**Hand-over after the customer visit: folding survey quadcopter with laser scanner**

The customer supplies site-mapping kits to a large maker of earth-moving machines, which sells them with its fleets. The machine maker reopens the price every year and expects about 3% off. They want 20,000 aircraft a year, at a production cost near €3,000 without the scanner head.

Crews map quarries and road works from a pick-up truck, often in rain and wind.

- Payload: 2.7 kg, counting everything hung under the belly. Ready to fly with the scanner, under 9 kg.
- 33 minutes in the air with the scanner.
- Full thrust at least 1.8 times the weight at full payload, for gusts at quarry edges.
- Arms fold and lock by hand. Folded, without scanner and propellers, it fits a 500 mm cube.
- The scanner stays at least 50 mm above flat ground. The airframe survives a 15 g landing at full payload.
- Batteries are changed without restarting the aircraft.
- IP45. Crews also start work at -20 °C.
- It senses obstacles on all six sides.

Given interfaces:

- The customer buys the spinning scanner head: 101 mm across its base, 60 mm deep, four M3 threads on a 56 mm square, two 3 mm dowel seats 36 mm to either side of the centre, one 18 mm above it and one 18 mm below, 24 V, 10 W. The scanner's satellite antenna needs a clear view of the sky.
- Their camera gimbals must fit too, under the nose. These twist in by four lugs, 32 mm across, and take 24 V at up to 2.5 A.

Processes and suppliers are open. They would like second sources wherever we buy parts in, because that is what they bring to the price talks.

The designer's answer:

**What the aircraft must carry**

1. **Load cases.** I budget 3.6 kg for the aircraft, 2 × 1.35 kg for batteries and 2.7 kg of payload: 9.0 kg, or 88 N. The gust target then asks for 159 N, about 40 N a rotor. I design for 44 N. Hovering at full payload takes 22 N a rotor. A 15 g landing is 9.0 × 15 × 9.81 = 1,324 N, or 662 N a leg.

**Staying up for 33 minutes**

2. **Propellers of 533 mm.** With the scanner the aircraft should weigh 8.0 kg. Four such discs cover 0.89 m², so hovering needs 471 W in ideal air, and I budget 900 W in all. Propellers of 432 mm would shorten the arms. At the same efficiency they need about 1,110 W, which empties the batteries in 29 minutes. Larger ones crowd each other: at propeller height front and rear shafts are 592 mm apart, which leaves 59 mm between discs.

3. **Direct-drive motors under the arms.** A rotor needs 1.3 N m at 4,300 rpm for 44 N. At 0.073 N m per ampere that is 17.8 A, against a controller rated 18 A. At 130 rpm per volt this speed needs 33 V, well under the packs' 45.6 V, so there is no reducer. The shaft runs in two 8 × 16 × 5 mm ball bearings, and the lower one takes the thrust. With motors on top, the propellers would sweep over the antennas. Hung below, they leave the pods' tops free for positioning antennas at the rear and radio antennas in front.

4. **Two packs in parallel.** One large pack cannot be changed with the aircraft awake. Two of 45.6 V and 5.935 Ah hold 541 Wh, and either keeps the electronics running. Peak draw is 4 × 18 A for the motors and about 4 A for the rest: 76 A, or 38 A through each 60 A connector. One quarter-turn lever between the packs locks both. A heater film gives about 36 W at 45.6 V and warms 1.17 kg of cells by 15 K in some eight minutes, taking 1 kJ/kg K.

**Folding into the cube**

5. **Front arms fold level, rear arms fold upward.** Open, the aircraft is about 790 mm wide without propellers. If all four arms folded level, front and rear would meet alongside the body. The rear hinges are therefore rolled 20° about their arms. The rear arms fold first and rise, and the front arms close outside and below them.

6. **Arms of bought carbon tube, 25 × 23 mm.** At the hinge plug's end a front arm carries 44 N × 0.270 m = 11.9 N m. Over 435 mm³ that is 27 MPa. Moulded carbon arms could be lighter, but each needs a lay-up. Tube cut from stock has several suppliers, which suits the price talks.

7. **A twist sleeve locks each arm.** Full thrust puts 44 × 0.315 = 14 N m across the hinge, taken by a long knuckle on a 5 mm pin. On a rear arm, thrust and motor reaction also try to fold it with about 6 N m. A snap latch would need clearance and would rattle. The sleeve's catch climbs a 6° ramp and pulls a 4° cone over plug and tongue until the play is gone. Friction above 0.11 holds the ramp.

**Landing with a scanner underneath**

8. **One cast frame takes the loads.** Arm roots, leg sockets and belly mount all screw to a die-cast A380 frame. A load-bearing plastic hull would save a part, but landings and arm alignment would then depend on nylon. The hull still carries the packs and the shell above it, and passes their load to the arm roots.

9. **Legs of 23 × 21 mm tube, leaning 25.5°.** Without friction at the skid, a 15 g landing bends the strut at its collar with 662 N × 108 mm = 71 N m, or 196 MPa; at 9.7 kg it would be about 210 MPa. The scanner housing's underside stands 78 mm above ground. Legs 20 mm shorter would still leave it 60 mm, but the antenna's lead only 38 mm and the folded antenna 41 mm.

10. **Scanner on four rubber isolators.** Steel lanyards catch it if one tears. Its antenna mast leans outward and folds. If it fell in flight it would pass through the front left propeller's disc, so a sprung pin locks it upright.

**Keeping rain away from the electronics**

11. **Dry tower, drained hull.** The processor needs cooling air, and rain comes with it. Air enters by two scoops, passes a blower and heat sink inside a closed channel, and leaves by two vents. A 4 mm hose drains the channel through the belly. Flight and vision boards sit outside it, behind gaskets. The power board lies in the hull, where water can drain, and is coated.

12. **Sensors on all sides.** Twelve cameras in stereo pairs and six rangers face six ways. Metal bars keep eight of the cameras in line; the other four sit in the shells' corners.

**Making it at 20,000 a year**

- Die-cast A380: frame, arm roots, hinge plugs, pod saddles, motor bases and bells, propeller hubs, leg sockets, gimbal bracket. These need draft; bearing seats and bores are machined afterwards.
- Moulded PA6-GF30: hull, main shell, pod covers, lock sleeves, leg collars, blades. Walls are mostly 2 mm.
- Moulded PC-ABS: lid, nose, belly and antenna covers. It lets the antennas' signals through. The packs use its flame-retardant grade.
- Stamped 5052: mount plates, sensor bars, hub plates. Extruded 6063: scanner housing, heat sink, mast foot.
- Milled 6061: only the scanner's back, which must be flat for its gasket.
- Bought: tubes, bearings, stators and magnet rings, cells, cameras, connectors, scanner modules.

The price aim decides moulded shells over laid-up carbon. It also decides one hinge plug for all four arms and one pack for both sides.

**Leads**

- Each arm carries a power pair, a control lead and a coaxial lead through root, plug and tube. A bight in the hull gives the 15 mm that folding draws out.
- One 24 V, 4 A rail feeds scanner, gimbal and accessory port through a belly connector, so the cover unplugs.

**Assembly**

1. Screw the power board to the frame.
2. Build each arm: pin plug to root, slide on the sleeve, bond stop ring and tube, then fit controller, motor and pod cover.
3. Screw the arms to the frame, lower the hull, add the leg sockets.
4. Fit main shell, boards and air channel; close nose, lid and belly.
5. Fit gimbal mount and legs.
6. Hang the scanner as one unit by four M3 screws, then add the mast and plug in its leads.
7. Fit propellers, packs and lever.

In service, packs and legs come off by hand. A propeller takes two screws, the scanner four.

**Check against the brief**

- Payload 2.7 kg: lift met, as hovering takes 22 N of a rotor's 44 N, or 24 N at 9.7 kg; isolators to be tested.
- Under 9 kg with scanner: not shown. The 8.0 kg budget keeps to it, but a piece-by-piece estimate reaches 8.7 kg, only 0.3 kg below the limit, so it must be weighed.
- 33 minutes: missed at the estimated weight. 541 Wh at 900 W lasts 36 minutes to empty. At 8.7 kg it would be about 32 minutes, a miss. The packs need cells of about 560 Wh at the same weight, plus a landing reserve, at a price to be asked.
- Thrust 1.8 times weight: not shown. By calculation it is 176 / 88 = 2.0. If the heavier estimate proves right, full payload makes 9.7 kg and the ratio is 1.85, with hardly any margin. A rotor's thrust has to be measured with the higher-rated controllers.
- 500 mm cube: met, about 413 × 423 × 453 mm.
- Scanner 50 mm above ground: met. The housing has 78 mm, the antenna's lead hangs to about 56 mm, and the antenna to about 59 mm when its mast is folded.
- 15 g landing, battery change, IP45, -20 °C, obstacle sensing: to be tested.
- Scanner head: met. Four screw holes on a 56 mm square and two dowels, 36 mm to either side and 18 mm above and below, match its base, and the 24 V, 4 A rail covers its 10 W.
- Gimbals: lugs and supply met. The port's gates are 32.6 mm across for lugs of 32 mm, and the scanner's 20 W leaves about 3.2 A for the gimbal's 2.5 A. Room is to be tested for each gimbal, because the scanner head begins 51 mm behind the port's axis.
- Antenna's view of the sky: met with the mast up; the antenna starts about 40 mm above the lid.
- Folding and locking by hand: no tools needed; the effort is to be tested.
- Second sources: to be confirmed for each bought part.
- €3,000, and about 3% off each year: not costed. Both need quotes for parts and tools at 20,000 a year. Stock tubes, shared parts and moulded shells serve both.

**Weak spots to cure**

- A quadcopter does not survive the loss of a motor, and its fall can kill. The manual must have crews clear the ground below and forbid flights over people, but that doesn't stop a fall. A parachute would weigh more than thrust and flight time can spare now, so this stays open: before release, the weight to be saved for one has to be worked out, and the customer asked what protection their sites require.
- The controllers have almost no current margin at full thrust, 17.8 A against 18 A: a miss. One that fails drops the aircraft, so they need a higher rating, proved hot and inside the arm. Their transistors, copper and heat path have to be worked out for it.
- A blade's eye, 6.9 mm thick, could see about 40 MPa in bending at full thrust; at 4.9 mm it would be about 80 MPa. A thrown blade can cut someone, so blades are spin-tested first.
- The lock sleeve has no second catch; its hold rests on the ramp's friction. If it slips, a rear arm folds in flight: a miss. It needs a sprung catch against turning back. Where that sits on a sleeve that both turns and slides, and how a gloved hand frees it, has to be worked out.

The model that follows doesn't have the stronger cells, the higher-rated controllers or the sleeve's catch yet. Controllers, catch, the blades' spin test and the open question of a parachute hold up its release; the cells must be settled before delivery.

design.py (build123d, millimetres) builds the pieces and their assembly, and ends with product, the parts list, where each made piece names the folder of its shop programs. Its other words: bodies: what moves as one, the first standing still; joins: how the copies of a body hold; joints: a tree, each at 0 in the pose drawn; stops: copies that meet at the end of a range; followers: pushed along until they touch; cables: drawn only; order: each copy with the way it comes from, and how far; show: about six seconds of the product at work; yearly: how many are made in a year; spec: the ratings, loads, sizes and flows of such a product; drives: what moves each axis; tools: tool points with their payload; balances: it walks, flies, swims or balances. Part 1 of 5:

FILE: design.py
"""Folding survey quadcopter with a laser scanner. +x points to the tail, -y to the aircraft's left."""
from functools import cache
from math import copysign, cos, radians, sin, tan

from build123d import *


SIDES = (-1, 1)  # left, right
WALL, DRAFT, SEAM, BOARD = 2, 1, 0.15, 1.6
PILOT, CLEAR, BOSS = 1.7, 2.4, 5.6  # for 2.2 mm tapping screws
BIG_PILOT, BIG_BOSS = 2.3, 7  # for 2.9 mm tapping screws
M3_CLEAR, M4_CLEAR, PITCH = 3.4, 4.2, {2.5: 0.45, 3: 0.5, 4: 0.7, 6: 1}
SEAL_WASHER, SEAL_WASHER_FREE = 0.4, 0.5  # under the screws that pass into the dry tower
SEAL_GAP, SEAL_SQUEEZE = 0.6, 0.25  # of the dispensed foam beads
WAVE_GAP, WAVE_T = 0.6, 0.15  # wave washers, as fitted
RUN_OUT = 1.8  # of a blind hole beyond its thread

# Body: half of its plan at the lid's seam, and the heights of its seams
NOSE_X, SHOULDER_X, TAIL_X, HALF_WIDTH = -138, -98, 127, 66
PLAN = [(NOSE_X, 30), (SHOULDER_X, HALF_WIDTH), (102, HALF_WIDTH), (TAIL_X, 40)]
PLAN_R, SHELL_DRAFT, HULL_INSET = 12, 1.5, 2.5
BELLY_Z, HULL_Z, SHELL_Z, DECK_Z, LID_Z = 243, 251, 285, 379, 403
BELLY_SLOPE, LID_SLOPE, LID_WALL = 40, 25, 2.8
CROWN_X, CROWN_Z, CROWN_ALONG, CROWN_ACROSS = 10, 414, 1500, 380
BAY_X, BAY_BLEND, SPINE_HALF = -41, 50, 7.5
BAY = [(-88, 64), (-73, 64), (BAY_X, 47), (BAY_X, SPINE_HALF), (150, SPINE_HALF), (150, 90), (-86, 90)]
NOSE_SEAM = [(37, 280), (39, 356), (72, 375), (72, 410)]
NOSE_LOW, NOSE_LOW_X, NOSE_HIGH, NOSE_PILOT, NOSE_LUG = (40, 323), -113, (66, 382), 8.2, 5.5
LID_SCREWS = [(x, s * y) for x, y in ((-34, 59.5), (29, 59.5), (84, 58)) for s in SIDES]
LID_NOSE_SCREWS = [(-102, s * 54) for s in SIDES]
LID_STUDS = [(-114, s * 38) for s in SIDES]
LID_SEAT, LID_RIM, GASKET_T, GASKET_INSETS = 1.5, LID_Z + 0.7, 1, (0.1, 3.2)
SHELL_SCREWS = [(x, s * y) for x, y in ((-92, 46), (-52, 40)) for s in SIDES] + [(110, 0)]
SHELL_DOWELS, DOWEL_D, DOWEL_H = [(0, 0), (-86, 0)], 5, 2
TRUNK, TRUNK_SIZE = (-62, 0), (26, 44)  # cable way from hull to tower
FIN_COUNT, FIN_PITCH, FIN_GAP, FIN_DEPTH, FIN_SPAN = 11, 5.6, 2.8, 1.6, (-101, 77)
SCOOP_SPAN, SCOOP_Y, SCOOP_W, SCOOP_Z = (-126, -107), 14.5, 24, 401
DUCT, DUCT_Z, DUCT_T, DUCT_WALL = [(-119.5, 31), (-101, 31), (-84, 19), (-37, 19)], 398.5, 2, 1.6  # scoops to blower
VENT, VENT_SIZE, VENT_Z = (56, 40), (44, 12), 405
PORT, PORT_Z = (-5, 41), 406.5
PORT_PLAN = [(-26, -7), (26, -7), (19, 7), (-19, 7)]
PORT_DISH, PORT_TAB, TETHER, TETHER_D = (24, 16, 408.4), (14, 10.5, 3.7), (15, 0), 2  # width, reach and underside
CHANNEL = [(-36, 17), (-24, 27), (-24, 37), (31, 37), (31, 49), (81, 49)]  # blower to vents
CHANNEL_WALL, CHANNEL_TOP, CHANNEL_STEP, OUTLET, DRAIN_Y, DRAIN_D = 1.2, 403, (35, 41, 396), (28, 5), 31.5, 4
BEACON_X, BUTTON_X, BELLY_BEACON_X, ACCESSORY = 14, 58, -76, (-88, -18)
GIMBAL_LEAD_X, GIMBAL_LEAD_SLOT, BELLY_PLUG, BELLY_DRAIN = -118, (12, 3), (-92, 4), (-79, 20)
STUB_SEAM_X = 88
BEACON_D, BUTTON_D, USB = 14, 15, (9, 3.3)

# Sensors
CAMERA_D, FLOOD_D, PILOT_CAMERA_D, RANGER, SENSOR_H = 12, 17, 24, (23, 11), 12
SIDE_X, SIDE_Z, SIDE_BASE, SIDE_BAR_Y = -2, 394.5, 60, 54.5
PAIR_BASE, FLOOD_Y, BAR_SCREW_Y, BAR_T = 47, 24, 36.5, 1.5
UP_X, UP_Z, DOWN_X, DOWN_Z = 98, 397.3, 86, 254.5
FRONT_CAMERA, FRONT_CAMERA_X, REAR_Z, REAR_CAMERA_X = (50, 385), -127, 393.5, 124
PILOT_CAMERA, FRONT_RANGER, BEZEL_X = (11, 384), (-17, 385), -140
WINDOW_PLAY, CAMERA_HEAD, CAMERA_TAIL = 0.12, 3.5, (10, 4)  # sealant round each lens; a corner camera's shoulder, tail and flat
CAMERA_COLLAR_X = FRONT_CAMERA_X + 7.5

# Inner frame and electronics
FRAME_Z, FRAME_TOP, FRAME_RIB_Y, FRAME_RIB_Z, BEAM_W, BEAM_Z, TAB_BLEND = 252.5, 255, 47, 263, 6, 246.5, 18
KEEL_SPAN = (-60, 72)
BELLY_SCREWS = [(x, s * y) for x, y in ((-106, 30), (106, 22)) for s in SIDES]
MOUNT_SCREWS = [(x, s * 35) for x in (-56, 63) for s in SIDES]
POWER_AT, POWER_SIZE, POWER_HOLES = (-12, 0, 265), (124, 76), (112, 52)
FLIGHT_AT, FLIGHT_SIZE, FLIGHT_HOLES = (-74, 0, 297), (44, 60), (36, 52)
CORE_AT, CORE_SIZE, CORE_HOLES = (-12, 0, 385.5), (136, 92), [(x, s * 36) for x in (-18, 62) for s in SIDES]
RTK_AT, RTK_SIZE, RTK_HOLES = (84, 0, 385.5), (40, 64), (32, 56)
SINK_X, SINK_SIZE, SINK_FINS, SINK_SCREW_Y, CHIP_H = 6, (52, 52, 12), 11, 30.5, 2.5
SINK_PAD, SINK_PAD_FREE = 1, 1.5
SINK_Z = CORE_AT[2] + BOARD + CHIP_H + SINK_PAD
RADIO_AT, RADIO_SIZE, COMPASS_AT = (-48, 0), (24, 22, 3), (111, -26)
BLOWER_X, BLOWER_EYE, BLOWER_HOLES = -56, 26, [(-17, -17), (17, 17)]
IMU_SIZE, IMU_FEET, IMU_DAMPER_H = (30, 30, 16), (22, 22), 7

# Batteries
PACK_Z, PACK_SPAN, PACK_HALF = 332, (-38, 123), 44.5
PACK_IN, PACK_SPLIT, PACK_EDGE, PACK_OUT = 9.5, 40, 64, 72
RAIL_HALF, RAIL_SPAN = 46.8, (-32, 115)
GUIDE_END, GUIDE_Y, GUIDE_FLARE, LEAD_IN = 112, 3.3, 2.2, 10
BUFFER_Y, BUFFER = 40, (8, 3)  # squeezed 0.8 by the locked pack
CELL, CELL_COUNT, CELL_X = (132, 4.3, 78), 12, 50
CONTACT_Y, CONTACT, CONTACT_R, CONTACT_SCREW = 26, (12, 30), 2, 21
CONTACT_SEAL_W, CONTACT_SEAL_T = 3, 4
BMS_X, BMS_SIZE = -27, (80, 48)
GAUGE_X, GAUGE_PITCH = -29.5, 6.3
LEVER_X, LEVER_SPAN, LEVER_HUB, LEVER_H, LEVER_SEAT, LEVER_TURN = 127.5, 42, 17.6, 14, 4 - WAVE_GAP, 90
LEVER_PEG, PEG_ARC, LEVER_RAMP, RIDGE_HALF = 6, 50, 1.7, 1.3
DETENT_R, DETENT_D, DETENT_L, DETENT_BALL, DETENT_LIFT = 6.5, 5, 6, 4, 0.9

# Arms: hinge centre, heading from +x, pin to rotor, roll of the hinge, fold, cant of the motor
ARM_Z, TUBE_D, CANT = 269, 25, 3
FRONT_HINGE, FRONT_HEADING, FRONT_REACH, FRONT_FOLD = (-133, 90), 120, 315, 108
REAR_HINGE, REAR_HEADING, REAR_REACH, REAR_FOLD, REAR_ROLL = (135, 80), 56, 284, 113, 20
STUB_HALF, STUB_END, STUB_R, STUB_BLEND, SHANK_START, SHANK_HALF = 17, -13, 4.5, 12, -36, 14
ROOT_SCREWS = [(-24, 0), (-31, -9), (-31, 9)]
NECK_R, NECK_END, PIN_Y, PIN_D, EAR_R, EAR_Z = 16, 5.5, 11.5, 5, 5.3, 15.5
LUG_R, LUG_STOP, LUG_Z, BUSH_D, BUSH_L, BUSH_FLANGE, HINGE_FLOAT = 5.7, 5.95, 9.8, 7, 6, 1, 0.15
LOCK_R, BARREL_R, TONGUE_ARC, TONGUE_ROOT_ARC, TONGUE_END = 17.5, 14.3, 124, 170, 23
CATCH_SPAN, CATCH_R, CATCH_ARC, CATCH_RAMP, GROOVE_X = (17, 20.2), 16.3, 40, 6, 15.1
LOCK_TAPER, LOCK_WAIST, LOCK_GRIP, TONGUE_SEAT, RING_GROOVE = 4, 19.5, 0.02, (16, 22.5), 16.55
PLUG_SPAN, PLUG_LANDS, FLANGE_X, RING_X, TUBE_START = (7, 45), ((8.2, 19), (27.5, 30.5)), 38.5, 41.2, 10
SLEEVE_X, SLEEVE_L, SLEEVE_R, SLEEVE_TWIST = 7, 39, 20, 90
SLEEVE_FLUTES, FLUTE_PITCH, SLEEVE_RIBS, RIB_PITCH = 11, 7, 3, 20

# Pod: its origin is where the motor's axis meets the tube's
CLAMP_SPAN, CLAMP_R, CLAMP_GAP, TUBE_END = (-41, -6), 15.5, SEAL_GAP / 2, -5
TUBE_PEG, TUBE_PEG_D = (-35, 0), 5  # keys the pod to its tube
CLAMP_SCREWS, CLAMP_SEAT, SADDLE_TAP = [(x, s * 16.3) for x in (-30, -15) for s in SIDES], 3, 5.5
POD_END, POD_HALF, POD_TOP, MOTOR_Z = 31.5, 16.5, 17, -33
POD_SEAM = [(8, 0), (19, MOTOR_Z)]
MOTOR_SCREWS, PHASE_HOLE, POD_DRAIN = [(x, s * 9) for x in (-12, 12) for s in SIDES], (23, 0), (-23, 0)
ESC_SPAN, ESC_W, ESC_Z, ESC_SCREWS = (-88, 19), 21, -3, [(15.5, 0)]
ESC_COLLARS, ESC_COLLAR_L, ESC_SEAT, ESC_PAD, ESC_PAD_GAP = (-78, -13), 6, (-7, 7, 11), (10, 19, 1), 0.8
LAMP_Z, LAMP, LAMP_BOARD, LAMP_X, LAMP_SCREW, LAMP_LED = -7, (13, 32), (11.5, 30.5), 23.5, 12.2, 4.3
SPIGOT_X, SPIGOT, SPIGOT_H = 15.25, 25.5, 3
AERIAL = [(POD_TOP, 0.3, 30.2, 30.4, 5), (33, 6.5, 29.5, 25, 5.5), (88, 9.5, 26, 19, 5)]  # z, from x, to x, width, corner
RTK_X, RTK_Z, RTK_TOP, RTK_D, RTK_TOP_D, RTK_CROWN = 18, 30, 65, 50, 43, 2

# Motor and propeller
MOTOR_D, STATOR_D, STATOR_BORE, STATOR_Z, STACK, SLOTS, POLES = 66, 60, 22, -40.5, 9, 24, 28
RING_SPAN, RING_BORE, BELL_Z = (-38.6, -52), 63.6, -57
SHAFT_D, BEARING_D, BEARING_W, BEARING_Z = 8, 16, 5, (-41.5, -51)
SHAFT_SEAT = SHAFT_D + 0.024  # pressed into the bell up to its flange
RACEWAY, BEARING_PLAY = 10.6, 0.04
SHAFT_TOP, SHAFT_TAP, BEARING_SEAT = -35.9, 7, BEARING_D + 0.02  # the outer rings are bonded
JOURNAL = SHAFT_D - 0.01  # g6: the inner rings slide under the wave washer
PIVOT_R, HUB_SCREW_Y, HUB_PLATE, HUB_Z, HUB_T, HUB_R = 24, 9.5, 1.5, -67, 4.5, 6
BLADE_Z, BLADE_ROOT_T, BLADE_ROOT_R, SLIP_T = -63.05, 6.9, 8, 0.5
PIVOT_D, PIVOT_SUNK, PIVOT_THREAD = 5, 3, (4, 5)  # the shoulder, sunk in the hub, takes a blade's 570 N at 185 MPa
BLADE = [  # from the pivot, leading edge, trailing edge, pitch angle, thickness, drop
    (3, 6.8, -6.8, 0, 1.8, 0), (12, 9.5, -13, 6, 2.6, 0), (22, 11, -22.5, 17, 3.4, 0.8), (34, 11.5, -31.5, 23, 3.8, 1.6),
    (50, 12, -33.5, 24, 3.8, 2), (80, 11.5, -29, 22, 3.5, 1.8), (120, 10, -23.5, 18, 3, 1.5), (160, 8.5, -19, 14, 2.5, 1.2),
    (195, 7, -15, 11.5, 2.1, 1), (218, 5.5, -13.5, 10, 1.8, 1), (232, -0.5, -15.5, 9, 1.5, 1), (242, -11, -18.5, 8.7, 1.2, 1)]
BLADE_LAND, BLADE_SWING, STOW_SPLAY = 0.9, (-95, 120), (6, 27)
BLADE_CAMBER = 0.048  # of the chord: a rotor lifts 44 N at 4,300 rpm and 1.3 N m

# Legs: the strut's axis rises from the skid's. Heights count from the body's datum; STAND lifts the whole aircraft onto its skid caps
SKID_Y, SKID_Z, SKID_D, SKID_L, STRUT_D, LEG_LEAN = 197.61, -4.05, 20, 314, 23, 25.5
SOCKET_AT, SOCKET_D, SOCKET_H, SOCKET_DEPTH, SPIGOT_L = 280.4, 33.5, 31, 22, 14
COLLAR_THREAD, COLLAR_PITCH, THREAD_START = 30, 1.5, -2.5
SOCKET_PLATE, SOCKET_Y, SOCKET_FACE = 60, 59, 63
SOCKET_SCREWS = [(s * 22, z) for s in SIDES for z in (257, 278)]
COLLAR_D, COLLAR_L, COLLAR_WINGS, FERRULE_L, FERRULE_R = 34, 30, 52, 10, 13.9
KEY_SLOT, KEY_DEPTH, KEY_ARC = 8.2, 5, 33
TEE_L, TEE_H, TEE_R, TEE_BLEND, SKID_CAP_L, SKID_CAP_END, SKID_CAP_R = 38, 42, 12, 4, 24, 3, 14

# Gimbal bracket: nodes of its right half, on the underside
GIMBAL_TOP, GIMBAL_KNEE, GIMBAL_FOOT = (-138, 16, 270), (-164, 44, 236), (*BELLY_SCREWS[1], BELLY_Z - 4)
DAMPERS, DAMPER_Z, DAMPER_GAP, EYE_T = [(-189, 64), (-79, 54)], 197, 14, 2.5
GIMBAL_X, CARRIER_Z, GIMBAL_PORT_H, GIMBAL_SCREW_Z = -134, 214, 36, 275
GIMBAL_PORT_SCREWS = [(0, -18), (0, 18), (18, 0), (-18, 0)]
BAYONET_R, BAYONET_GATES, BAYONET_AT, BAYONET_BEAD, CONNECTOR_SEAT = (13.5, 16.3), (30, 22, 22, 22), 28, 51, 9

# Scanner and its mount
MOUNT_SPACER, PLATE_T, ISOLATOR_H, RED_SPACER = 18, 2, 12, 28
ISOLATORS = [(x, s * 22) for x in (-34, 14) for s in SIDES]
RED_SPACERS = [(x, s * 35) for x in (-46, 25) for s in SIDES]
UPPER_Z = BELLY_Z - MOUNT_SPACER - PLATE_T
LOWER_Z = UPPER_Z - ISOLATOR_H - PLATE_T
UPPER_PLATE, LOWER_PLATE, ADAPTER_PLATE = (-63, 70, 42), (-52, 31, 41), (-52, 41, 41)
PLATE_WINDOW, PLATE_R, ROOF_T = (-24, 4, 14), 6, 4
ADAPTER_Z = LOWER_Z - RED_SPACER - PLATE_T
CASE_TOP = ADAPTER_Z - ROOF_T
CASE_SPAN, CASE_SIZE, CASE_WALL, CASE_BACK, FACE_T = (-20, 44), (104, 115), 2.5, 12, 3
CASE_Z = CASE_TOP - CASE_SIZE[1] / 2
CASE_GASKET, CASE_GASKET_FREE = 0.4, 0.5
HOUSING_SPAN = (CASE_SPAN[0] + CASE_GASKET, CASE_SPAN[1] - CASE_GASKET)
CASE_SCREWS, CASE_TAP, ROOF_SCREWS = (92, 103), 7.5, [(x, s * 22) for x in (-10, 34) for s in SIDES]
HEAD_Z, HEAD_D, HEAD_BASE, HEAD_WINDOW, HEAD_CAP, HEAD_SCREWS = 112, 100, 13, 43, 4, (56, 56)
POWER_SOCKET, COAX_SOCKET, STATUS_LAMPS = (27, 139), (28, 117), [(29, 89), (29, 78)]
TYPE_PLATE, TYPE_PLATE_AT = (26, 20, 1.5), (30, 161)
COMPUTER_HOLES, HEAD_DOWELS, HEAD_DOWEL_D = (70, 76), [(-36, -18), (36, 18)], 3
MODULES = {"imu": (0, -6), "gnss": (0, 36), "store": (0, -40)}  # on the front plate
MODULE_HOLES, MODULE_FLANGE = 36, 3.5
MAST_ARM_X, MAST_PIVOT, MAST_X, MAST_LEAN, MAST_BACK, MAST_SLIT = -72.5, (-62, 160), -84, 6.5, -19, 4
MAST_STOP_R, MAST_STOP_D, MAST_SHOULDER, MAST_FOLD, MAST_EYE, MAST_LEAD = 8.3, 4, 10.5, 99, 6, 5
MAST_LATCH, LATCH_PIN, LATCH_THREAD, LATCH_LIFT = (-1, -11), 3, 6, 4
MAST_D, MAST_OFFSET, MAST_L, MAST_START, CUP_D, CUP_H, HELIX_D, HELIX_H = 12, 10.5, 305, -10, 33, 42, 23, 70

PACK_VOLTS, MOTOR_AMPS = 45.6, 18
ARM_LEADS = {"red": (2.6, (-2.6, 0)), "black": (2.6, (2.6, 0)), "control": (2, (0, 2.8)), "coaxial": (1.4, (0, -2.8))}  # size, and place in the fold
PHASE_LEAD, PHASE_PITCH = 2.2, 2.8

# Where the leads meet the boards, in each board's own coordinates
POWER_ARM_PLUGS, POWER_PACK_PLUGS = [(x, s * 24) for x in (-43, 43) for s in SIDES], [(-44, s * 11) for s in SIDES]
POWER_PAYLOAD, POWER_AVIONICS = (-26, -32), (-26, 32)
ESC_SUPPLY, ESC_SIGNAL, ESC_PHASES, ESC_LAMP = [(-84, -7), (-84, 7)], (-84, 0), [(9.8, y) for y in (-6.6, 0, 6.6)], (15.3, 6.8)
FLIGHT_ARM_PLUGS, FLIGHT_SUPPLY, FLIGHT_LINK, FLIGHT_IMU = [(x, s * 25) for x in (-6, 6) for s in SIDES], [(17.6, 5), (17.6, 15)], (18, -10), (-18, 0)
FLIGHT_PACK_PLUGS = [(-18, s * 15) for s in SIDES]
CORE_SUPPLY, CORE_LINK, CORE_FAN, CORE_RTK, CORE_RADIO = (-60, 30), (-62, -29), (-46, 30), (62, 0), [(-30, s * 26) for s in SIDES]
CORE_SENSORS, CORE_PAYLOAD = {"left": (32, -41.5), "right": (32, 41.5), "lid": (60, 20), "rear": (60, -20), "nose": (-54, -41), "belly": (-33, -41)}, (-45, -29)
BMS_CELL_PADS, BMS_BALANCE, BMS_HEATER, BMS_GAUGE = [(-31, 18), (31, 18)], (0, 20), (31, -18), (18, -19)
LAMP_PADS = (0, 0)


# ---------------------------------------------------------------- sketches and features

def polygon(points, radius=0):
    with BuildSketch() as sketch:
        Polygon(*points, align=None)
        if radius:
            fillet(sketch.vertices(), radius)
    return sketch.sketch


def oblong(w, h, radius=0, at=((0, 0),)):
    with BuildSketch() as sketch:
        with Locations(*at):
            RectangleRounded(w, h, radius) if radius else Rectangle(w, h)
    return sketch.sketch


def strip(x0, x1, half, radius=0, y=0):
    return oblong(x1 - x0, 2 * half, radius, [((x0 + x1) / 2, y)])


def circles(d, at=((0, 0),)):
    with BuildSketch() as sketch:
        with Locations(*at):
            Circle(d / 2)
    return sketch.sketch


def slot(length, width, at=((0, 0),), turn=0):
    with BuildSketch() as sketch:
        with Locations(*at):
            SlotOverall(length, width, rotation=turn)
    return sketch.sketch


def grown(outline, by):
    with BuildSketch() as sketch:
        add(outline)
        if by:
            offset(amount=by)
    return sketch.sketch


def about_x(half):
    return half + [(x, -y) for x, y in reversed(half)]


def about_y(half):
    return half + [(-x, y) for x, y in reversed(half)]


def pair(u, v):
    return [(s * u, v) for s in SIDES]


def grid(pitch, at=(0, 0)):
    return sorted({(at[0] + i * pitch[0] / 2, at[1] + j * pitch[1] / 2) for i in SIDES for j in SIDES})


def polar(r, angle):
    return r * cos(radians(angle)), r * sin(radians(angle))


def prism(sketch, start, end, angle=0, on=Plane.XY):
    """The sketch drawn from start to end along the plane's normal; it narrows by the draft angle on its way."""
    solids, way = [], Vector(0, 0, end - start)
    for face in sketch.faces():
        with BuildPart() as part:
            extrude(face, way.length, dir=way)
            if angle:
                draft(part.faces().sort_by(Axis.Z)[1:-1], Plane((0, 0, 0), z_dir=way), angle)
        solids.append(on.offset(start).location * part.solid())
    return Part(solids)


def pad(*extrusion, **more):
    add(prism(*extrusion, **more))


def pocket(*extrusion, **more):
    add(prism(*extrusion, **more), mode=Mode.SUBTRACT)


def blind_threads(d, at, start, depth, on=Plane.XY):
    pocket(circles(d, at), start, start + depth, on=on)
    pocket(circles(d - PITCH[d], at), start, start + depth + copysign(RUN_OUT, depth), on=on)


def turned(profile, arc=360, middle=0):
    """(radius, z) revolved about Z."""
    with BuildPart() as part:
        with BuildSketch(Plane.XZ.rotated((0, 0, middle - arc / 2))):
            Polygon(*profile, align=None)
        revolve(axis=Axis.Z, revolution_arc=arc)
    return part.part


def barrel(profile, arc=360, middle=0):
    """(x, radius) revolved about X; angles count from +Y toward +Z."""
    with BuildPart() as part:
        with BuildSketch(Plane.XY.rotated((middle - arc / 2, 0, 0))):
            Polygon(*profile, align=None)
        revolve(axis=Axis.X, revolution_arc=arc)
    return part.part


def softened(solid, radius, end=-1, axis=Axis.Z):
    """The solid with the rim of its top (or, end=0, bottom) face rounded."""
    return solid.solid().fillet(radius, solid.solid().faces().sort_by(axis)[end].edges())


def strut(a, b, width, height):
    """A drafted bar whose underside runs from a to b."""
    a, b = Vector(a), Vector(b)
    side, up = Vector(0, 0, 1).cross(b - a).normalized(), Vector(0, 0, height)
    top = width / 2 - height * tan(radians(4))
    section = Wire.make_polygon([a - side * width / 2, a + side * width / 2, a + side * top + up, a - side * top + up])
    return Solid.extrude(Face(section), b - a)


def toward(at, z, x=None):
    return Plane(at, x_dir=x, z_dir=z).location


def hinge_seat(rear, side):
    """Level, at the hinge, with X along the open arm."""
    (x, y), heading = (REAR_HINGE, REAR_HEADING) if rear else (FRONT_HINGE, FRONT_HEADING)
    return Pos(x, side * y, ARM_Z) * Rot(0, 0, side * heading)


CORNERS = [(rear, side) for rear in (0, 1) for side in SIDES]
STUBS = [Plane(hinge_seat(*corner) * Pos(0, 0, -ARM_Z)) for corner in CORNERS]
ROOT_HOLES = [tuple(stub.from_local_coords(at))[:2] for stub in STUBS for at in ROOT_SCREWS]
CORE_SCREWS = [(CORE_AT[0] + x, y) for x, y in CORE_HOLES]


# ---------------------------------------------------------------- body

@cache
def plan(inset):
    return grown(polygon(about_x(PLAN), PLAN_R), -inset)


def make_inner_frame(as_cast=False):
    """Ties the arm roots, the leg sockets and the payload together"""
    with BuildSketch() as outline:
        add(plan(HULL_INSET + 5))
        for stub in STUBS:
            add(stub.location * strip(-52, STUB_END, SHANK_HALF, 2))
        offset(amount=TAB_BLEND)
        offset(amount=-TAB_BLEND)
    with BuildPart() as frame:
        pad(outline.sketch, FRAME_Z, FRAME_TOP)
        for x0, x1, half in ((-98, -72, 27), (-50, -28, 38), (-16, 16, 38), (28, 38, 38), (DOWN_X - 12, DOWN_X + 12, 42)):
            pocket(strip(x0, x1, half, 4), FRAME_Z, FRAME_TOP)
        for s in SIDES:
            pocket(strip(-18, 18, 8, 2, s * 57.5), FRAME_Z, FRAME_TOP)
            pad(strip(-103, 72, 1.5, 1, s * FRAME_RIB_Y), FRAME_TOP, FRAME_RIB_Z, 2)
            pad(strip(*KEEL_SPAN, 1.5, 1, s * FRAME_RIB_Y), FRAME_Z, BEAM_Z, 2)  # keels lead a landing from the beams toward the arms
            pad(strip(66, 102, 1.5, 1, s * 56.5), FRAME_TOP, FRAME_RIB_Z, 2)
            pocket(strip(DOWN_X - 8, DOWN_X + 8, 8, 1, s * 46.5), FRAME_Z, FRAME_TOP)
            for x in {x for x, _ in SOCKET_SCREWS}:
                pad(oblong(7.5, 8, 1.5, [(x, s * (SOCKET_Y - 4))]), FRAME_Z, SHELL_Z - 3, DRAFT)
        beam = polygon(about_y([(SOCKET_Y - 6, FRAME_TOP), (SOCKET_Y - 6, SHELL_Z - 5), (POWER_SIZE[1] / 2 + 2, FRAME_RIB_Z + 0.5)]))
        for x in {x for x, _ in SOCKET_SCREWS}:  # gusseted beams tie the leg posts across, and bear a landing of 15 g
            add(prism(oblong(BEAM_W, 2 * SOCKET_Y, 0, [(x, 0)]), FRAME_TOP, SHELL_Z, 1.5) & prism(beam, x - 4, x + 4, on=Plane.YZ))
            pad(oblong(BEAM_W, 2 * SOCKET_Y - 14, 2, [(x, 0)]), FRAME_Z, BEAM_Z, 2)
        for x, half in ((-101, FRAME_RIB_Y), (70, 56.5), (100, 56.5)):
            pad(oblong(3, 2 * half, 1, [(x, 0)]), FRAME_TOP, FRAME_RIB_Z - 2, 2)
        pad(circles(7.5, grid(POWER_HOLES, POWER_AT)), FRAME_TOP, POWER_AT[2], 3)
        pad(circles(8, BELLY_SCREWS + MOUNT_SCREWS), FRAME_Z, BELLY_Z + WALL, 3)
        pocket(circles(M3_CLEAR, ROOT_HOLES), FRAME_Z, FRAME_TOP)
        if not as_cast:
            pocket(circles(3, grid(POWER_HOLES, POWER_AT) + BELLY_SCREWS + MOUNT_SCREWS), BELLY_Z, POWER_AT[2])
            for flank in FLANKS:
                pocket(circles(3, SOCKET_SCREWS), 1, -9, on=Plane(flank * FLANK))
    return frame.part


@cache
def hull_plan(inset):
    with BuildSketch() as outline:
        add(plan(HULL_INSET + inset + 0.3))
        for stub in STUBS:
            add(stub.location * strip(-58, 10, STUB_HALF - inset, 6))
        offset(amount=STUB_BLEND + inset)
        offset(amount=-STUB_BLEND - inset)
    return outline.sketch


@cache
def hull_form(inset):
    """The tub, with four round-shouldered arm stubs that flare into its walls."""
    with BuildPart() as form:
        pad(plan(HULL_INSET + inset), HULL_Z, SHELL_Z - inset, DRAFT)
        add(softened(prism(hull_plan(inset), HULL_Z, SHELL_Z - inset, DRAFT), STUB_R - inset))
    return form.part


def rail_guides(side):
    """The two ribs that a pack's rail runs between; they flare at the tail."""
    line = [(RAIL_SPAN[0], GUIDE_Y), (GUIDE_END - LEAD_IN, GUIDE_Y), (GUIDE_END, GUIDE_Y + GUIDE_FLARE)]
    rib = [(x, y - 0.9) for x, y in line] + [(x, y + 0.9) for x, y in reversed(line)]
    return [polygon([(x, side * PACK_SPLIT + s * y) for x, y in rib[::s]]) for s in SIDES]


def make_hull():
    with BuildPart() as hull:
        add(hull_form(0))
        for stub in STUBS:
            pocket(strip(STUB_END, 12, STUB_HALF + 2), HULL_Z, SHELL_Z, -DRAFT, stub)
        add(hull_form(WALL), mode=Mode.SUBTRACT)
        pocket(oblong(SOCKET_PLATE + 1.4, 12, 0, [(0, s * SOCKET_FACE) for s in SIDES]), HULL_Z, SHELL_Z - WALL, DRAFT)
        for s in SIDES:
            for guide in rail_guides(s):
                pad(guide, SHELL_Z, SHELL_Z + 2, 3)
            pocket(circles(1, [(STUB_SEAM_X, s * (HALF_WIDTH - HULL_INSET + 0.1))]), HULL_Z, SHELL_Z, -DRAFT)
            pad(strip(NOSE_X + 4, NOSE_X + 12, 2.3, 0, s * GIMBAL_TOP[1]), SHELL_Z - WALL, GIMBAL_SCREW_Z - 4, DRAFT)
        for x in (-36, 0, 36, 72):  # roof ribs
            pad(oblong(1.4, 96, 0, [(x, 0)]), SHELL_Z - WALL, SHELL_Z - 6, DRAFT)
        for stub in STUBS:  # each root is pushed home against a rib, which a cross rib backs
            pad(strip(SHANK_START - 2.1, SHANK_START - 0.1, SHANK_HALF - 1), SHELL_Z - WALL, SHELL_Z - 7, DRAFT, stub)
        for x, y, _ in (stub.from_local_coords((SHANK_START - 1.5, 0)) for stub in STUBS[1::2]):
            pad(oblong(1.8, 2 * y, 0, [(x, 0)]), SHELL_Z - WALL, SHELL_Z - 9, DRAFT)
        pad(circles(DOWEL_D, SHELL_DOWELS), SHELL_Z, SHELL_Z + DOWEL_H, 3)
        pad(circles(BIG_BOSS, SHELL_SCREWS), SHELL_Z - WALL, SHELL_Z - 8, DRAFT)
        pocket(circles(BIG_PILOT, SHELL_SCREWS), SHELL_Z, SHELL_Z - 8)
        pocket(circles(M3_CLEAR, ROOT_HOLES), SHELL_Z, SHELL_Z - WALL)
        pocket(oblong(*TRUNK_SIZE, 5, [TRUNK]), SHELL_Z, SHELL_Z - WALL)
        pocket(circles(PILOT, pair(GIMBAL_TOP[1], GIMBAL_SCREW_Z)), NOSE_X, NOSE_X + 13, on=Plane.YZ)
    return hull.part


def sensor_windows(x):
    """Stereo pair, two floodlamps and a ranger in a row across the body."""
    return [circles(CAMERA_D, [(x, s * PAIR_BASE) for s in SIDES]), circles(FLOOD_D, [(x, s * FLOOD_Y) for s in SIDES]), slot(*RANGER, [(x, 0)], 90)]


def belly_form(inset):
    return prism(plan(HULL_INSET + inset / cos(radians(BELLY_SLOPE))), HULL_Z, BELLY_Z + inset, BELLY_SLOPE)


def belly_reliefs():
    """Keep the cover off the lower root screws and the leg sockets' plates"""
    outlines = circles(6.5, ROOT_HOLES), oblong(SOCKET_PLATE + 1.4, 12, 0, [(0, s * SOCKET_FACE) for s in SIDES])
    return [prism(outline, HULL_Z, HULL_Z - 0.4) for outline in outlines]


def make_belly_cover():
    bar_screws = [(DOWN_X, s * BAR_SCREW_Y) for s in SIDES]
    with BuildPart() as cover:
        pad(hull_plan(0), HULL_Z, HULL_Z - WALL, DRAFT)  # closes the arm stubs
        for stub in STUBS:
            pocket(strip(STUB_END, 12, STUB_HALF + 2), HULL_Z, HULL_Z - WALL, -DRAFT, stub)
        add(belly_form(0))
        add(belly_form(WALL), mode=Mode.SUBTRACT)
        pocket(oblong(SOCKET_D + 2, 12, 3, [(0, s * 61.5) for s in SIDES]), BELLY_Z, HULL_Z)
        add(belly_reliefs(), mode=Mode.SUBTRACT)
        pad(circles(BOSS, bar_screws), BELLY_Z + WALL, DOWN_Z, DRAFT)
        pocket(circles(PILOT, bar_screws), DOWN_Z, DOWN_Z - 7)
        ways = [circles(BEACON_D, [(BELLY_BEACON_X, 0)]), slot(*USB, [ACCESSORY]), slot(*GIMBAL_LEAD_SLOT, [(GIMBAL_LEAD_X, 0)], 90), circles(DRAIN_D, [BELLY_DRAIN])]
        for window in [grown(lens, WINDOW_PLAY) for lens in sensor_windows(DOWN_X)] + ways + [circles(M3_CLEAR, BELLY_SCREWS + MOUNT_SCREWS)]:
            pocket(window, BELLY_Z, BELLY_Z + WALL)
    return cover.part


def bay_plan(side):
    corners = [(x, side * y) for x, y in BAY]
    with BuildSketch() as bay:
        Polygon(*corners, align=None)
        for n, corner in enumerate(corners):
            fillet(bay.vertices().sort_by_distance(corner)[0], BAY_BLEND if n == 1 else 2)  # the tower's flank sweeps into the bay
    return bay.sketch


@cache
def shell_form(inset):
    """Nose tower, spine and deck: the body's taper less the two battery bays."""
    with BuildPart() as form:
        pad(plan(inset), LID_Z, SHELL_Z + inset, SHELL_DRAFT)
        for s in SIDES:
            pocket(grown(bay_plan(s), inset), SHELL_Z, DECK_Z + inset, DRAFT)
    return form.part


def nose_zone(gap=0):
    """The opening in the tower that the nose cover fills, less a gap."""
    with BuildPart() as zone:
        pad(grown(polygon(about_y(NOSE_SEAM), 4), SEAM - gap), NOSE_X - 30, SHOULDER_X - gap, on=Plane.YZ)
        pad(circles(14.2 - 2 * gap, pair(*NOSE_LOW)), NOSE_X - 30, SHOULDER_X - gap, on=Plane.YZ)
    return zone.part


def floor_rebate(height):
    """Under the front edge of the tower's floor, from one leg of the nose's seal to the other"""
    return (nose_zone(-1.5) - nose_zone()) & prism(plan(0), SHELL_Z, SHELL_Z + height)


def contact_seat(side):
    """On the inside of the bay's drafted front wall, with Z toward the pack."""
    return Pos(BAY_X + (PACK_Z - SHELL_Z) * tan(radians(DRAFT)) - WALL, side * CONTACT_Y, PACK_Z) * Rot(0, DRAFT, 0) * Plane.YZ.location


def lever_arc(half, height, arc, middle):
    """The stop peg, or the track that it runs in."""
    section = [(LEVER_PEG - half, 0), (LEVER_PEG + half, 0), (LEVER_PEG + half, height), (LEVER_PEG - half, height)]
    return turned(section, arc, middle)


def camera_tails(play, at=((0, 0),)):
    """A corner camera's tail, whose flat levels its picture"""
    d, flat = CAMERA_TAIL
    return circles(d + 2 * play, at) - oblong(d, d, 0, [(x, y + flat + play + d / 2) for x, y in at])


def dowel_holes():
    return prism(circles(DOWEL_D + 0.2, SHELL_DOWELS), SHELL_Z, SHELL_Z + DOWEL_H + 0.3, DRAFT)


def make_main_shell():
    floor, deck = SHELL_Z + WALL, DECK_Z + WALL
    deck_screws, flight_screws = CORE_SCREWS + grid(RTK_HOLES, RTK_AT), grid(FLIGHT_HOLES, FLIGHT_AT)
    with BuildPart() as shell:
        add(shell_form(0))
        for s in SIDES:
            pad(slot(2 * SIDE_BASE + 18, 17, [(SIDE_X, SIDE_Z - 0.3)]), s * 65, s * 66.8, 25, Plane.XZ)
        pad(slot(11, 7, pair(NOSE_HIGH[0] - 2, NOSE_HIGH[1])), SHOULDER_X, SHOULDER_X + 16, 4, Plane.YZ)
        pad(circles(17, pair(PAIR_BASE, REAR_Z)), 106, REAR_CAMERA_X, 3, Plane.YZ)
        pad(oblong(15.5, 32, 3, [(0, PACK_Z)]), 124, LEVER_X, 3, Plane.YZ)
        add(Pos(LEVER_X, 0, PACK_Z) * Plane.YZ.location * lever_arc(1.1, 1.3, PEG_ARC, 90))
        add(shell_form(WALL), mode=Mode.SUBTRACT)
        add(floor_rebate(SEAL_GAP), mode=Mode.SUBTRACT)
        add(nose_zone(), mode=Mode.SUBTRACT)
        for s in SIDES:
            pad(strip(NOSE_LOW_X, NOSE_LOW_X + 9.5, 2.4, 0, s * NOSE_LOW[0]), floor, NOSE_LOW[1] + 4, 0.6)
            pad(oblong(2.4, 13, 0, [(NOSE_LOW_X + 5, s * (NOSE_LOW[0] + 5))]), floor, NOSE_LOW[1] + 2, 0.6)
            for guide in rail_guides(s):
                pad(guide, DECK_Z, DECK_Z - 2, 3)
            for x in (-24, 18, 42):  # keep the side sensor bar
                pad(oblong(1.6, 5, 0, [(x, s * (SIDE_BAR_Y - BAR_T - 2.55))]), deck, deck + 8, DRAFT)
        for spots, start, top in ((LID_SCREWS, deck, LID_Z), (deck_screws, deck, CORE_AT[2]), (flight_screws, floor, FLIGHT_AT[2])):
            pad(circles(BOSS, spots), start, top, DRAFT)
            pocket(circles(PILOT, spots), top, max(top - 8, start - 0.9))
        pocket(circles(M3_CLEAR, SHELL_SCREWS), SHELL_Z, floor)
        pad(circles(DOWEL_D + 3.4, SHELL_DOWELS), floor, floor + 1.8, 3)
        add(dowel_holes(), mode=Mode.SUBTRACT)
        pocket(oblong(*TRUNK_SIZE, 5, [TRUNK]), SHELL_Z, floor)
        for s in SIDES:
            pocket(circles(CAMERA_D + 2 * WINDOW_PLAY, [(SIDE_X + k * SIDE_BASE, SIDE_Z) for k in SIDES]), s * 63, s * 68, on=Plane.XZ)
            pocket(grown(slot(*RANGER, [(SIDE_X, SIDE_Z)]), WINDOW_PLAY), s * 63, s * 68, on=Plane.XZ)
            pocket(oblong(CONTACT[0] + 1, CONTACT[1] + 1, 2, [(s * CONTACT_Y, PACK_Z)]), BAY_X - 3, BAY_X + 3, on=Plane.YZ)
            pocket(circles(3, [(s * CONTACT_Y, PACK_Z + k * CONTACT_SCREW) for k in SIDES]), BAY_X - 3, BAY_X + 3, on=Plane.YZ)
        pocket(circles(CAMERA_D + 0.4, pair(PAIR_BASE, REAR_Z)), TAIL_X + 1, REAR_CAMERA_X - 0.5 - CAMERA_HEAD, 0.6, Plane.YZ)
        pocket(camera_tails(0.17, pair(PAIR_BASE, REAR_Z)), REAR_CAMERA_X, 108, 0.6, Plane.YZ)
        pocket(slot(*RANGER, [(0, REAR_Z)]), TAIL_X + 1, TAIL_X - 4, on=Plane.YZ)
        pocket(circles(4, [(0, PACK_Z)]), LEVER_X, LEVER_X - 6, on=Plane.YZ)
        for d, depth in ((DETENT_D, DETENT_L), (DETENT_D + 0.8, 1)):
            pocket(circles(d, [(0, PACK_Z - DETENT_R)]), LEVER_X, LEVER_X - depth, on=Plane.YZ)
        pocket(circles(PILOT, pair(*NOSE_HIGH)), SHOULDER_X, SHOULDER_X + NOSE_PILOT, on=Plane.YZ)
        pocket(circles(PILOT, pair(*NOSE_LOW)), NOSE_LOW_X, NOSE_LOW_X + NOSE_PILOT, on=Plane.YZ)
    return shell.part


def nose_windows():
    with BuildPart() as windows:
        pad(circles(PILOT_CAMERA_D + 0.2, [PILOT_CAMERA]), BEZEL_X, NOSE_X + 4, DRAFT, Plane.YZ)
        pad(slot(RANGER[0] + 0.2, RANGER[1] + 0.2, [FRONT_RANGER], 90), BEZEL_X, NOSE_X + 4, DRAFT, Plane.YZ)
        pad(circles(CAMERA_D + 0.5, pair(*FRONT_CAMERA)), FRONT_CAMERA_X, FRONT_CAMERA_X + 1.5 + CAMERA_HEAD, 0.6, Plane.YZ)
        pad(camera_tails(0.2, pair(*FRONT_CAMERA)), FRONT_CAMERA_X, CAMERA_COLLAR_X, 0.6, Plane.YZ)
        pad(circles(5.6, pair(*NOSE_LOW)), -130, NOSE_LOW_X - WALL, DRAFT, Plane.YZ)
    return windows.part


def camera_reliefs():
    return prism(circles(CAMERA_D + 1, pair(*FRONT_CAMERA)), CAMERA_COLLAR_X, SHOULDER_X - 5, -0.6, Plane.YZ)


def camera_blend(side):
    """The low cone by which a front camera's turret flows into the nose's cheek."""
    front, back = (Vector(x, side * y, FRONT_CAMERA[1]) for x, y in PLAN[:2])
    cheek = Plane(front + (back - front) * 0.56, z_dir=Vector(0, 0, side).cross(back - front))
    return cheek.location * turned([(0, -1.5), (17.5, -1.5), (7, 5.5), (0, 5.5)])


def make_nose_cover():
    with BuildPart() as cover:
        pad(plan(0), LID_Z, SHELL_Z + SEAL_GAP, SHELL_DRAFT)
        pad(circles(21, pair(*FRONT_CAMERA)), -103, FRONT_CAMERA_X, 6.5, Plane.YZ)
        add([camera_blend(s) for s in SIDES])
        pad(circles(32, [PILOT_CAMERA]), NOSE_X + 1, BEZEL_X, 30, Plane.YZ)
        pad(slot(29, 17, [FRONT_RANGER], 90), NOSE_X + 1, BEZEL_X, 25, Plane.YZ)
        pad(circles(7, pair(*NOSE_HIGH)), SHOULDER_X, SHOULDER_X - WALL, 4, Plane.YZ)
        pad(circles(11.5, pair(*NOSE_LOW)), -117, -129, 7, Plane.YZ)
        pocket(plan(WALL), LID_Z, SHELL_Z - 1, SHELL_DRAFT)
        add(nose_zone(SEAL_GAP), mode=Mode.INTERSECT)
        pad(oblong(3, 4.4, 1, pair(NOSE_HIGH[0] + 0.9, NOSE_HIGH[1])), SHOULDER_X - SEAL_GAP, SHOULDER_X, 4, Plane.YZ)  # the ears seat outside the seal
        pad(circles(8.6, pair(*NOSE_LOW)), -128.5, NOSE_LOW_X, DRAFT, Plane.YZ)
        for x, y in LID_NOSE_SCREWS:
            lug = prism(oblong(6, NOSE_LUG, 0, [(y, LID_Z - NOSE_LUG / 2)]), x - 12, x + 3, 0.6, Plane.YZ)
            add(lug & prism(plan(1), LID_Z + 1, DECK_Z))
        add([nose_windows(), camera_reliefs()], mode=Mode.SUBTRACT)
        pocket(circles(CLEAR, pair(*NOSE_LOW) + pair(*NOSE_HIGH)), -118, SHOULDER_X, on=Plane.YZ)
        pocket(circles(PILOT, LID_NOSE_SCREWS), LID_Z, LID_Z - NOSE_LUG)
    return cover.part


@cache
def crown(depth):
    """All that lies depth or more under the lid's doubly curved top."""
    half, reach = 80, 160
    with BuildPart() as part:
        for x in (-reach, 0, reach):
            top = CROWN_Z - depth - x * x / (2 * CROWN_ALONG)
            edge = top - half * half / (2 * CROWN_ACROSS)
            with BuildSketch(Plane.YZ.offset(CROWN_X + x)):
                with BuildLine():
                    Bezier((-half, edge), (0, 2 * top - edge), (half, edge))
                    Polyline((half, edge), (half, DECK_Z), (-half, DECK_Z), (-half, edge))
                make_face()
        loft()
    return part.part


def lid_form(inset):
    return prism(plan(inset), LID_RIM, CROWN_Z + 1, LID_SLOPE) & crown(inset)


def port_plan(side, by=0):
    return grown(polygon([(PORT[0] + x, side * (PORT[1] + y)) for x, y in PORT_PLAN], 2), by)


def port_dish(side, by=0):
    width, reach, _ = PORT_DISH
    return oblong(width + 2 * by, reach + 2 * by, 4 + by, [(PORT[0], side * (PORT[1] + reach / 2))])


def lid_recesses():
    """Air scoops, port wells, screw wells and windows."""
    ramp = polygon([(SCOOP_SPAN[0], 407.5), (SCOOP_SPAN[1] - 7, SCOOP_Z + 1.5), (SCOOP_SPAN[1] - 7, SCOOP_Z), (SCOOP_SPAN[1], SCOOP_Z), (SCOOP_SPAN[1], 416), (SCOOP_SPAN[0], 416)])
    with BuildPart() as recesses:
        for s in SIDES:
            add(prism(strip(*SCOOP_SPAN, SCOOP_W / 2 + 0.5, 2, s * SCOOP_Y), CROWN_Z, SCOOP_Z, 3) & prism(ramp, -40, 40, on=Plane.XZ))
            pad(port_plan(s, 0.13), CROWN_Z, PORT_Z, DRAFT)
            pad(port_dish(s), CROWN_Z, PORT_DISH[2], 10)
        pad(circles(5.2, LID_SCREWS + LID_NOSE_SCREWS), CROWN_Z, LID_Z + LID_SEAT, DRAFT)
        windows = [circles(BEACON_D, [(BEACON_X, 0)]), circles(BUTTON_D, [(BUTTON_X, 0)]), oblong(*VENT_SIZE, 2.5, [(VENT[0], s * VENT[1]) for s in SIDES])]
        for window in sensor_windows(UP_X) + windows:
            pad(grown(window, 0.15), CROWN_Z + 0.5, LID_Z + 1, 0.8)
    return recesses.part

def make_lid():
    bar_screws = [(UP_X, s * BAR_SCREW_Y) for s in SIDES]
    with BuildPart() as underside:
        pad(polygon(about_x(DUCT), 4), DUCT_Z, CROWN_Z, -DRAFT)
        pocket(grown(polygon(about_x(DUCT), 4), -DUCT_WALL), DUCT_Z, CROWN_Z, DRAFT)
        pad(strip(SCOOP_SPAN[0] + 5, SCOOP_SPAN[1] + 2, SCOOP_Y + SCOOP_W / 2 + 2.5, 3), CROWN_Z, SCOOP_Z, 2)
        pad(strip(*SCOOP_SPAN, SCOOP_Y + SCOOP_W / 2 + 1.5, 3), CROWN_Z, LID_Z, 2)  # backs the scoops' ramps
        for s in SIDES:
            pad(oblong(VENT_SIZE[0] + 4.5, VENT_SIZE[1] + 4.5, 4, [(VENT[0], s * VENT[1])]), CROWN_Z, VENT_Z, 2)
            pad(port_plan(s, 2.2), CROWN_Z, PORT_Z - 1.8, 2)
            pad(port_dish(s, 1.4), CROWN_Z, PORT_DISH[2] - WALL, 2)
        pad(slot(RANGER[0] + 4, RANGER[1] + 4, [(UP_X, 0)], 90), CROWN_Z, UP_Z + 9, 2)
        pad(circles(BOSS, bar_screws), CROWN_Z, UP_Z, DRAFT)
        for d, foot in ((8.4, LID_RIM), (6.4, LID_Z)):
            pad(circles(d, LID_SCREWS + LID_NOSE_SCREWS), CROWN_Z, foot, DRAFT)
        add(crown(1), mode=Mode.INTERSECT)
    with BuildPart() as grooves:
        rows = [(sum(FIN_SPAN) / 2, (k - (FIN_COUNT - 1) / 2) * FIN_PITCH) for k in range(FIN_COUNT)]
        pad(slot(FIN_SPAN[1] - FIN_SPAN[0], FIN_GAP, rows), LID_Z, CROWN_Z + 1)
        pocket(circles(23, [(BEACON_X, 0), (BUTTON_X, 0)]), LID_Z, CROWN_Z + 1)
        pad(circles(6, LID_STUDS), LID_Z, CROWN_Z)
        add(crown(FIN_DEPTH), mode=Mode.SUBTRACT)
    with BuildPart() as surrounds:
        pad(oblong(VENT_SIZE[0] + 5.5, VENT_SIZE[1] + 5.5, 4.5, [(VENT[0], s * VENT[1]) for s in SIDES]), LID_Z, CROWN_Z + 1)
        pad(slot(2 * PAIR_BASE + 19, FLOOD_D + 4, [(UP_X, 0)], 90), LID_Z, CROWN_Z + 1)
        pad(circles(BUTTON_D + 4, [(BEACON_X, 0), (BUTTON_X, 0)]), LID_Z, CROWN_Z + 1)
        add(crown(0.6), mode=Mode.SUBTRACT)
    with BuildPart() as lid:
        add(softened(lid_form(0), 3))
        pad(strip(TAIL_X - WALL, TAIL_X, 6), LID_RIM, LID_RIM + 2, DRAFT)  # land for the mould's gate
        add(lid_form(LID_WALL), mode=Mode.SUBTRACT)
        add(underside.part)
        add(grooves.part, mode=Mode.SUBTRACT)
        add(surrounds.part, mode=Mode.SUBTRACT)
        add(lid_recesses(), mode=Mode.SUBTRACT)
        pocket(slot(*USB, [(PORT[0], s * PORT[1]) for s in SIDES]), PORT_Z, LID_Z)
        pocket(circles(TETHER_D - 0.1, [(PORT[0] + s * TETHER[0], s * PORT[1]) for s in SIDES]), PORT_Z, LID_Z)
        pocket(circles(CLEAR, LID_SCREWS + LID_NOSE_SCREWS), LID_Z, LID_Z + LID_SEAT)
        pocket(circles(PILOT, bar_screws), UP_Z, UP_Z + 8)
    return lid.part


def make_lid_gasket():
    """Self-adhesive closed-cell foam, squeezed by 30% when the lid's bosses seat"""
    with BuildPart() as gasket:
        pad(plan(GASKET_INSETS[0]), 0, GASKET_T)
        pocket(plan(GASKET_INSETS[1]), 0, GASKET_T)
    return gasket.part


def make_duct_floor():
    """Self-adhesive stiff foam: closes the lid's duct, and is squeezed by 30% round the blower's eye"""
    return bare_board(polygon(about_x(DUCT), 4), [(BLOWER_EYE, [(BLOWER_X, 0)])], DUCT_T)


PORT_TOP = Plane((0, 0, 5.8), z_dir=(0, PORT[1], CROWN_ACROSS))


def make_port_cover():
    """Seals on a narrow bead, lifts by its tab, and then hangs on its tether."""
    home, (width, reach, under), r = Pos(-PORT[0], -PORT[1], -PORT_Z), PORT_TAB, TETHER_D / 2
    with BuildPart() as cover:
        add(home * prism(port_plan(1, 0.03), CROWN_Z, PORT_Z, DRAFT))
        add(home * prism(port_plan(1, 0.2), PORT_Z + 0.8, PORT_Z + 1.8))
        pad(oblong(width, reach, 2.5, [(0, reach / 2)]), under, CROWN_Z - PORT_Z)
        split(bisect_by=PORT_TOP, keep=Keep.BOTTOM)
        add(home * prism(port_plan(1, -1.5), PORT_Z, PORT_Z + 3, DRAFT), mode=Mode.SUBTRACT)
        add(Pos(TETHER) * turned([(0, 3), (r + 0.1, 3), (r - 0.05, -8), (r + 0.25, -8.3), (r - 0.3, -10), (0, -10)]))
    return cover.part


def channel_form(inset):
    (start, end, high), low = CHANNEL_STEP, SINK_Z - CHANNEL_WALL
    side = polygon([(-60, low + inset), (start - inset / 2, low + inset), (end - inset / 2, high + inset), (100, high + inset), (100, CROWN_Z), (-60, CROWN_Z)])
    return prism(grown(polygon(about_x(CHANNEL), 2), -inset), CHANNEL_TOP, low - 1, DRAFT) & prism(side, -60, 60, on=Plane.XZ)


DRAIN_Z = SINK_Z + DRAIN_D / 2 + 0.2
CHANNEL_VENTS = [(VENT[0], s * VENT[1]) for s in SIDES]


def channel_mouths(start):
    """For the blower's air and for the drain hose."""
    return [prism(oblong(*OUTLET, 1, [(0, SINK_Z + OUTLET[1] / 2)]), start, CHANNEL[0][0] + 2, on=Plane.YZ),
            prism(circles(DRAIN_D, [(DRAIN_Y, DRAIN_Z)]), start, CHANNEL[1][0] + 2, on=Plane.YZ)]


def make_air_channel():
    """Leads the cooling air, and the rain that comes with it, past the dry electronics. The heat sink is sealed on its floor"""
    front, floor = CHANNEL[0][0], SINK_Z - CHANNEL_WALL
    with BuildPart() as channel:
        add(channel_form(0))
        pad(oblong(OUTLET[0] + 3, CHANNEL_TOP - floor, 0, [(0, (CHANNEL_TOP + floor) / 2)]), front, front + 1, on=Plane.YZ)
        add(channel_form(CHANNEL_WALL), mode=Mode.SUBTRACT)
        add(channel_mouths(front - 1), mode=Mode.SUBTRACT)
        pocket(oblong(22, 22, 2, [(SINK_X, 0)]), floor, SINK_Z)
        pocket(circles(5.4, [(SINK_X, s * SINK_SCREW_Y) for s in SIDES]), floor, SINK_Z)
    return channel.part


def make_channel_roof():
    """Self-adhesive stiff foam: closes the air channel, and seals round the lid's vents"""
    with BuildPart() as roof:
        pad(polygon(about_x(CHANNEL), 2), 0, DUCT_T)
        pocket(oblong(*VENT_SIZE, 2.5, CHANNEL_VENTS), 0, DUCT_T)
    return roof.part


BAR, SIDE_BAR, SIDE_BAR_SLOT = (14, 2 * PAIR_BASE + 13, 2), (2 * SIDE_BASE + 14, 20, 2), (24, 8, pair(SIDE_BASE / 2 + 2, 0))
BAR_SCREWS = [(0, s * BAR_SCREW_Y) for s in SIDES]


def make_sensor_bar():
    """Keeps a stereo pair in line"""
    with BuildPart() as bar:
        pad(oblong(*BAR), 0, BAR_T)
        pocket(circles(CLEAR, BAR_SCREWS), 0, BAR_T)
    return bar.part


def make_side_sensor_bar():
    with BuildPart() as bar:
        pad(oblong(*SIDE_BAR), 0, BAR_T)
        pocket(slot(*SIDE_BAR_SLOT), 0, BAR_T)
    return bar.part


def sink_section():
    _, width, height = SINK_SIZE
    half = [(SINK_SCREW_Y + 4, 0), (SINK_SCREW_Y + 4, 4), (width / 2 + 0.8, 4)]
    fins = [width / 2 - k * width / (SINK_FINS - 1) for k in range(SINK_FINS)]
    comb = [p for y in fins for p in ((y + 0.8, 2.5), (y + 0.6, height), (y - 0.6, height), (y - 0.8, 2.5))]
    return half + comb[1:-1] + [(-y, z) for y, z in reversed(half)]


def make_heat_sink():
    with BuildPart() as sink:
        pad(polygon(sink_section()), -SINK_SIZE[0] / 2, SINK_SIZE[0] / 2, on=Plane.YZ)
        pocket(circles(2.7, [(0, s * SINK_SCREW_Y) for s in SIDES]), 0, 4)
    return sink.part


def bare_board(outline, holes=(), thickness=BOARD):
    with BuildPart() as board:
        pad(outline, 0, thickness)
        for d, spots in holes:
            pocket(circles(d, spots), 0, thickness)
    return board.part


# The boards' conformal coat is not drawn
POWER_DRILLS = [(3.2, grid(POWER_HOLES))]
FLIGHT_DRILLS = [(CLEAR, grid(FLIGHT_HOLES))]
SINK_SCREWS = [(SINK_X - CORE_AT[0], s * SINK_SCREW_Y) for s in SIDES]
BLOWER_SCREWS = [(BLOWER_X - CORE_AT[0] + x, y) for x, y in BLOWER_HOLES]
CORE_DRILLS = [(CLEAR, CORE_HOLES), (2.7, SINK_SCREWS + BLOWER_SCREWS)]
ESC_DRILLS = [(2.7, ESC_SCREWS)]
LAMP_DRILLS = [(CLEAR, [(0, s * LAMP_SCREW) for s in SIDES])]
PACK_PINS = [(2.7, grid((0, 7.2), at)) for at in POWER_PACK_PLUGS]  # XT60
LAMP_WIRES = [(1, grid((3, 0), LAMP_PADS))]
ESC_WIRES = [(1.8, ESC_SUPPLY), (1.8, ESC_PHASES)]
SOCKET_ROW = CONTACT_Y - PACK_IN - WALL - BMS_SIZE[1] / 2
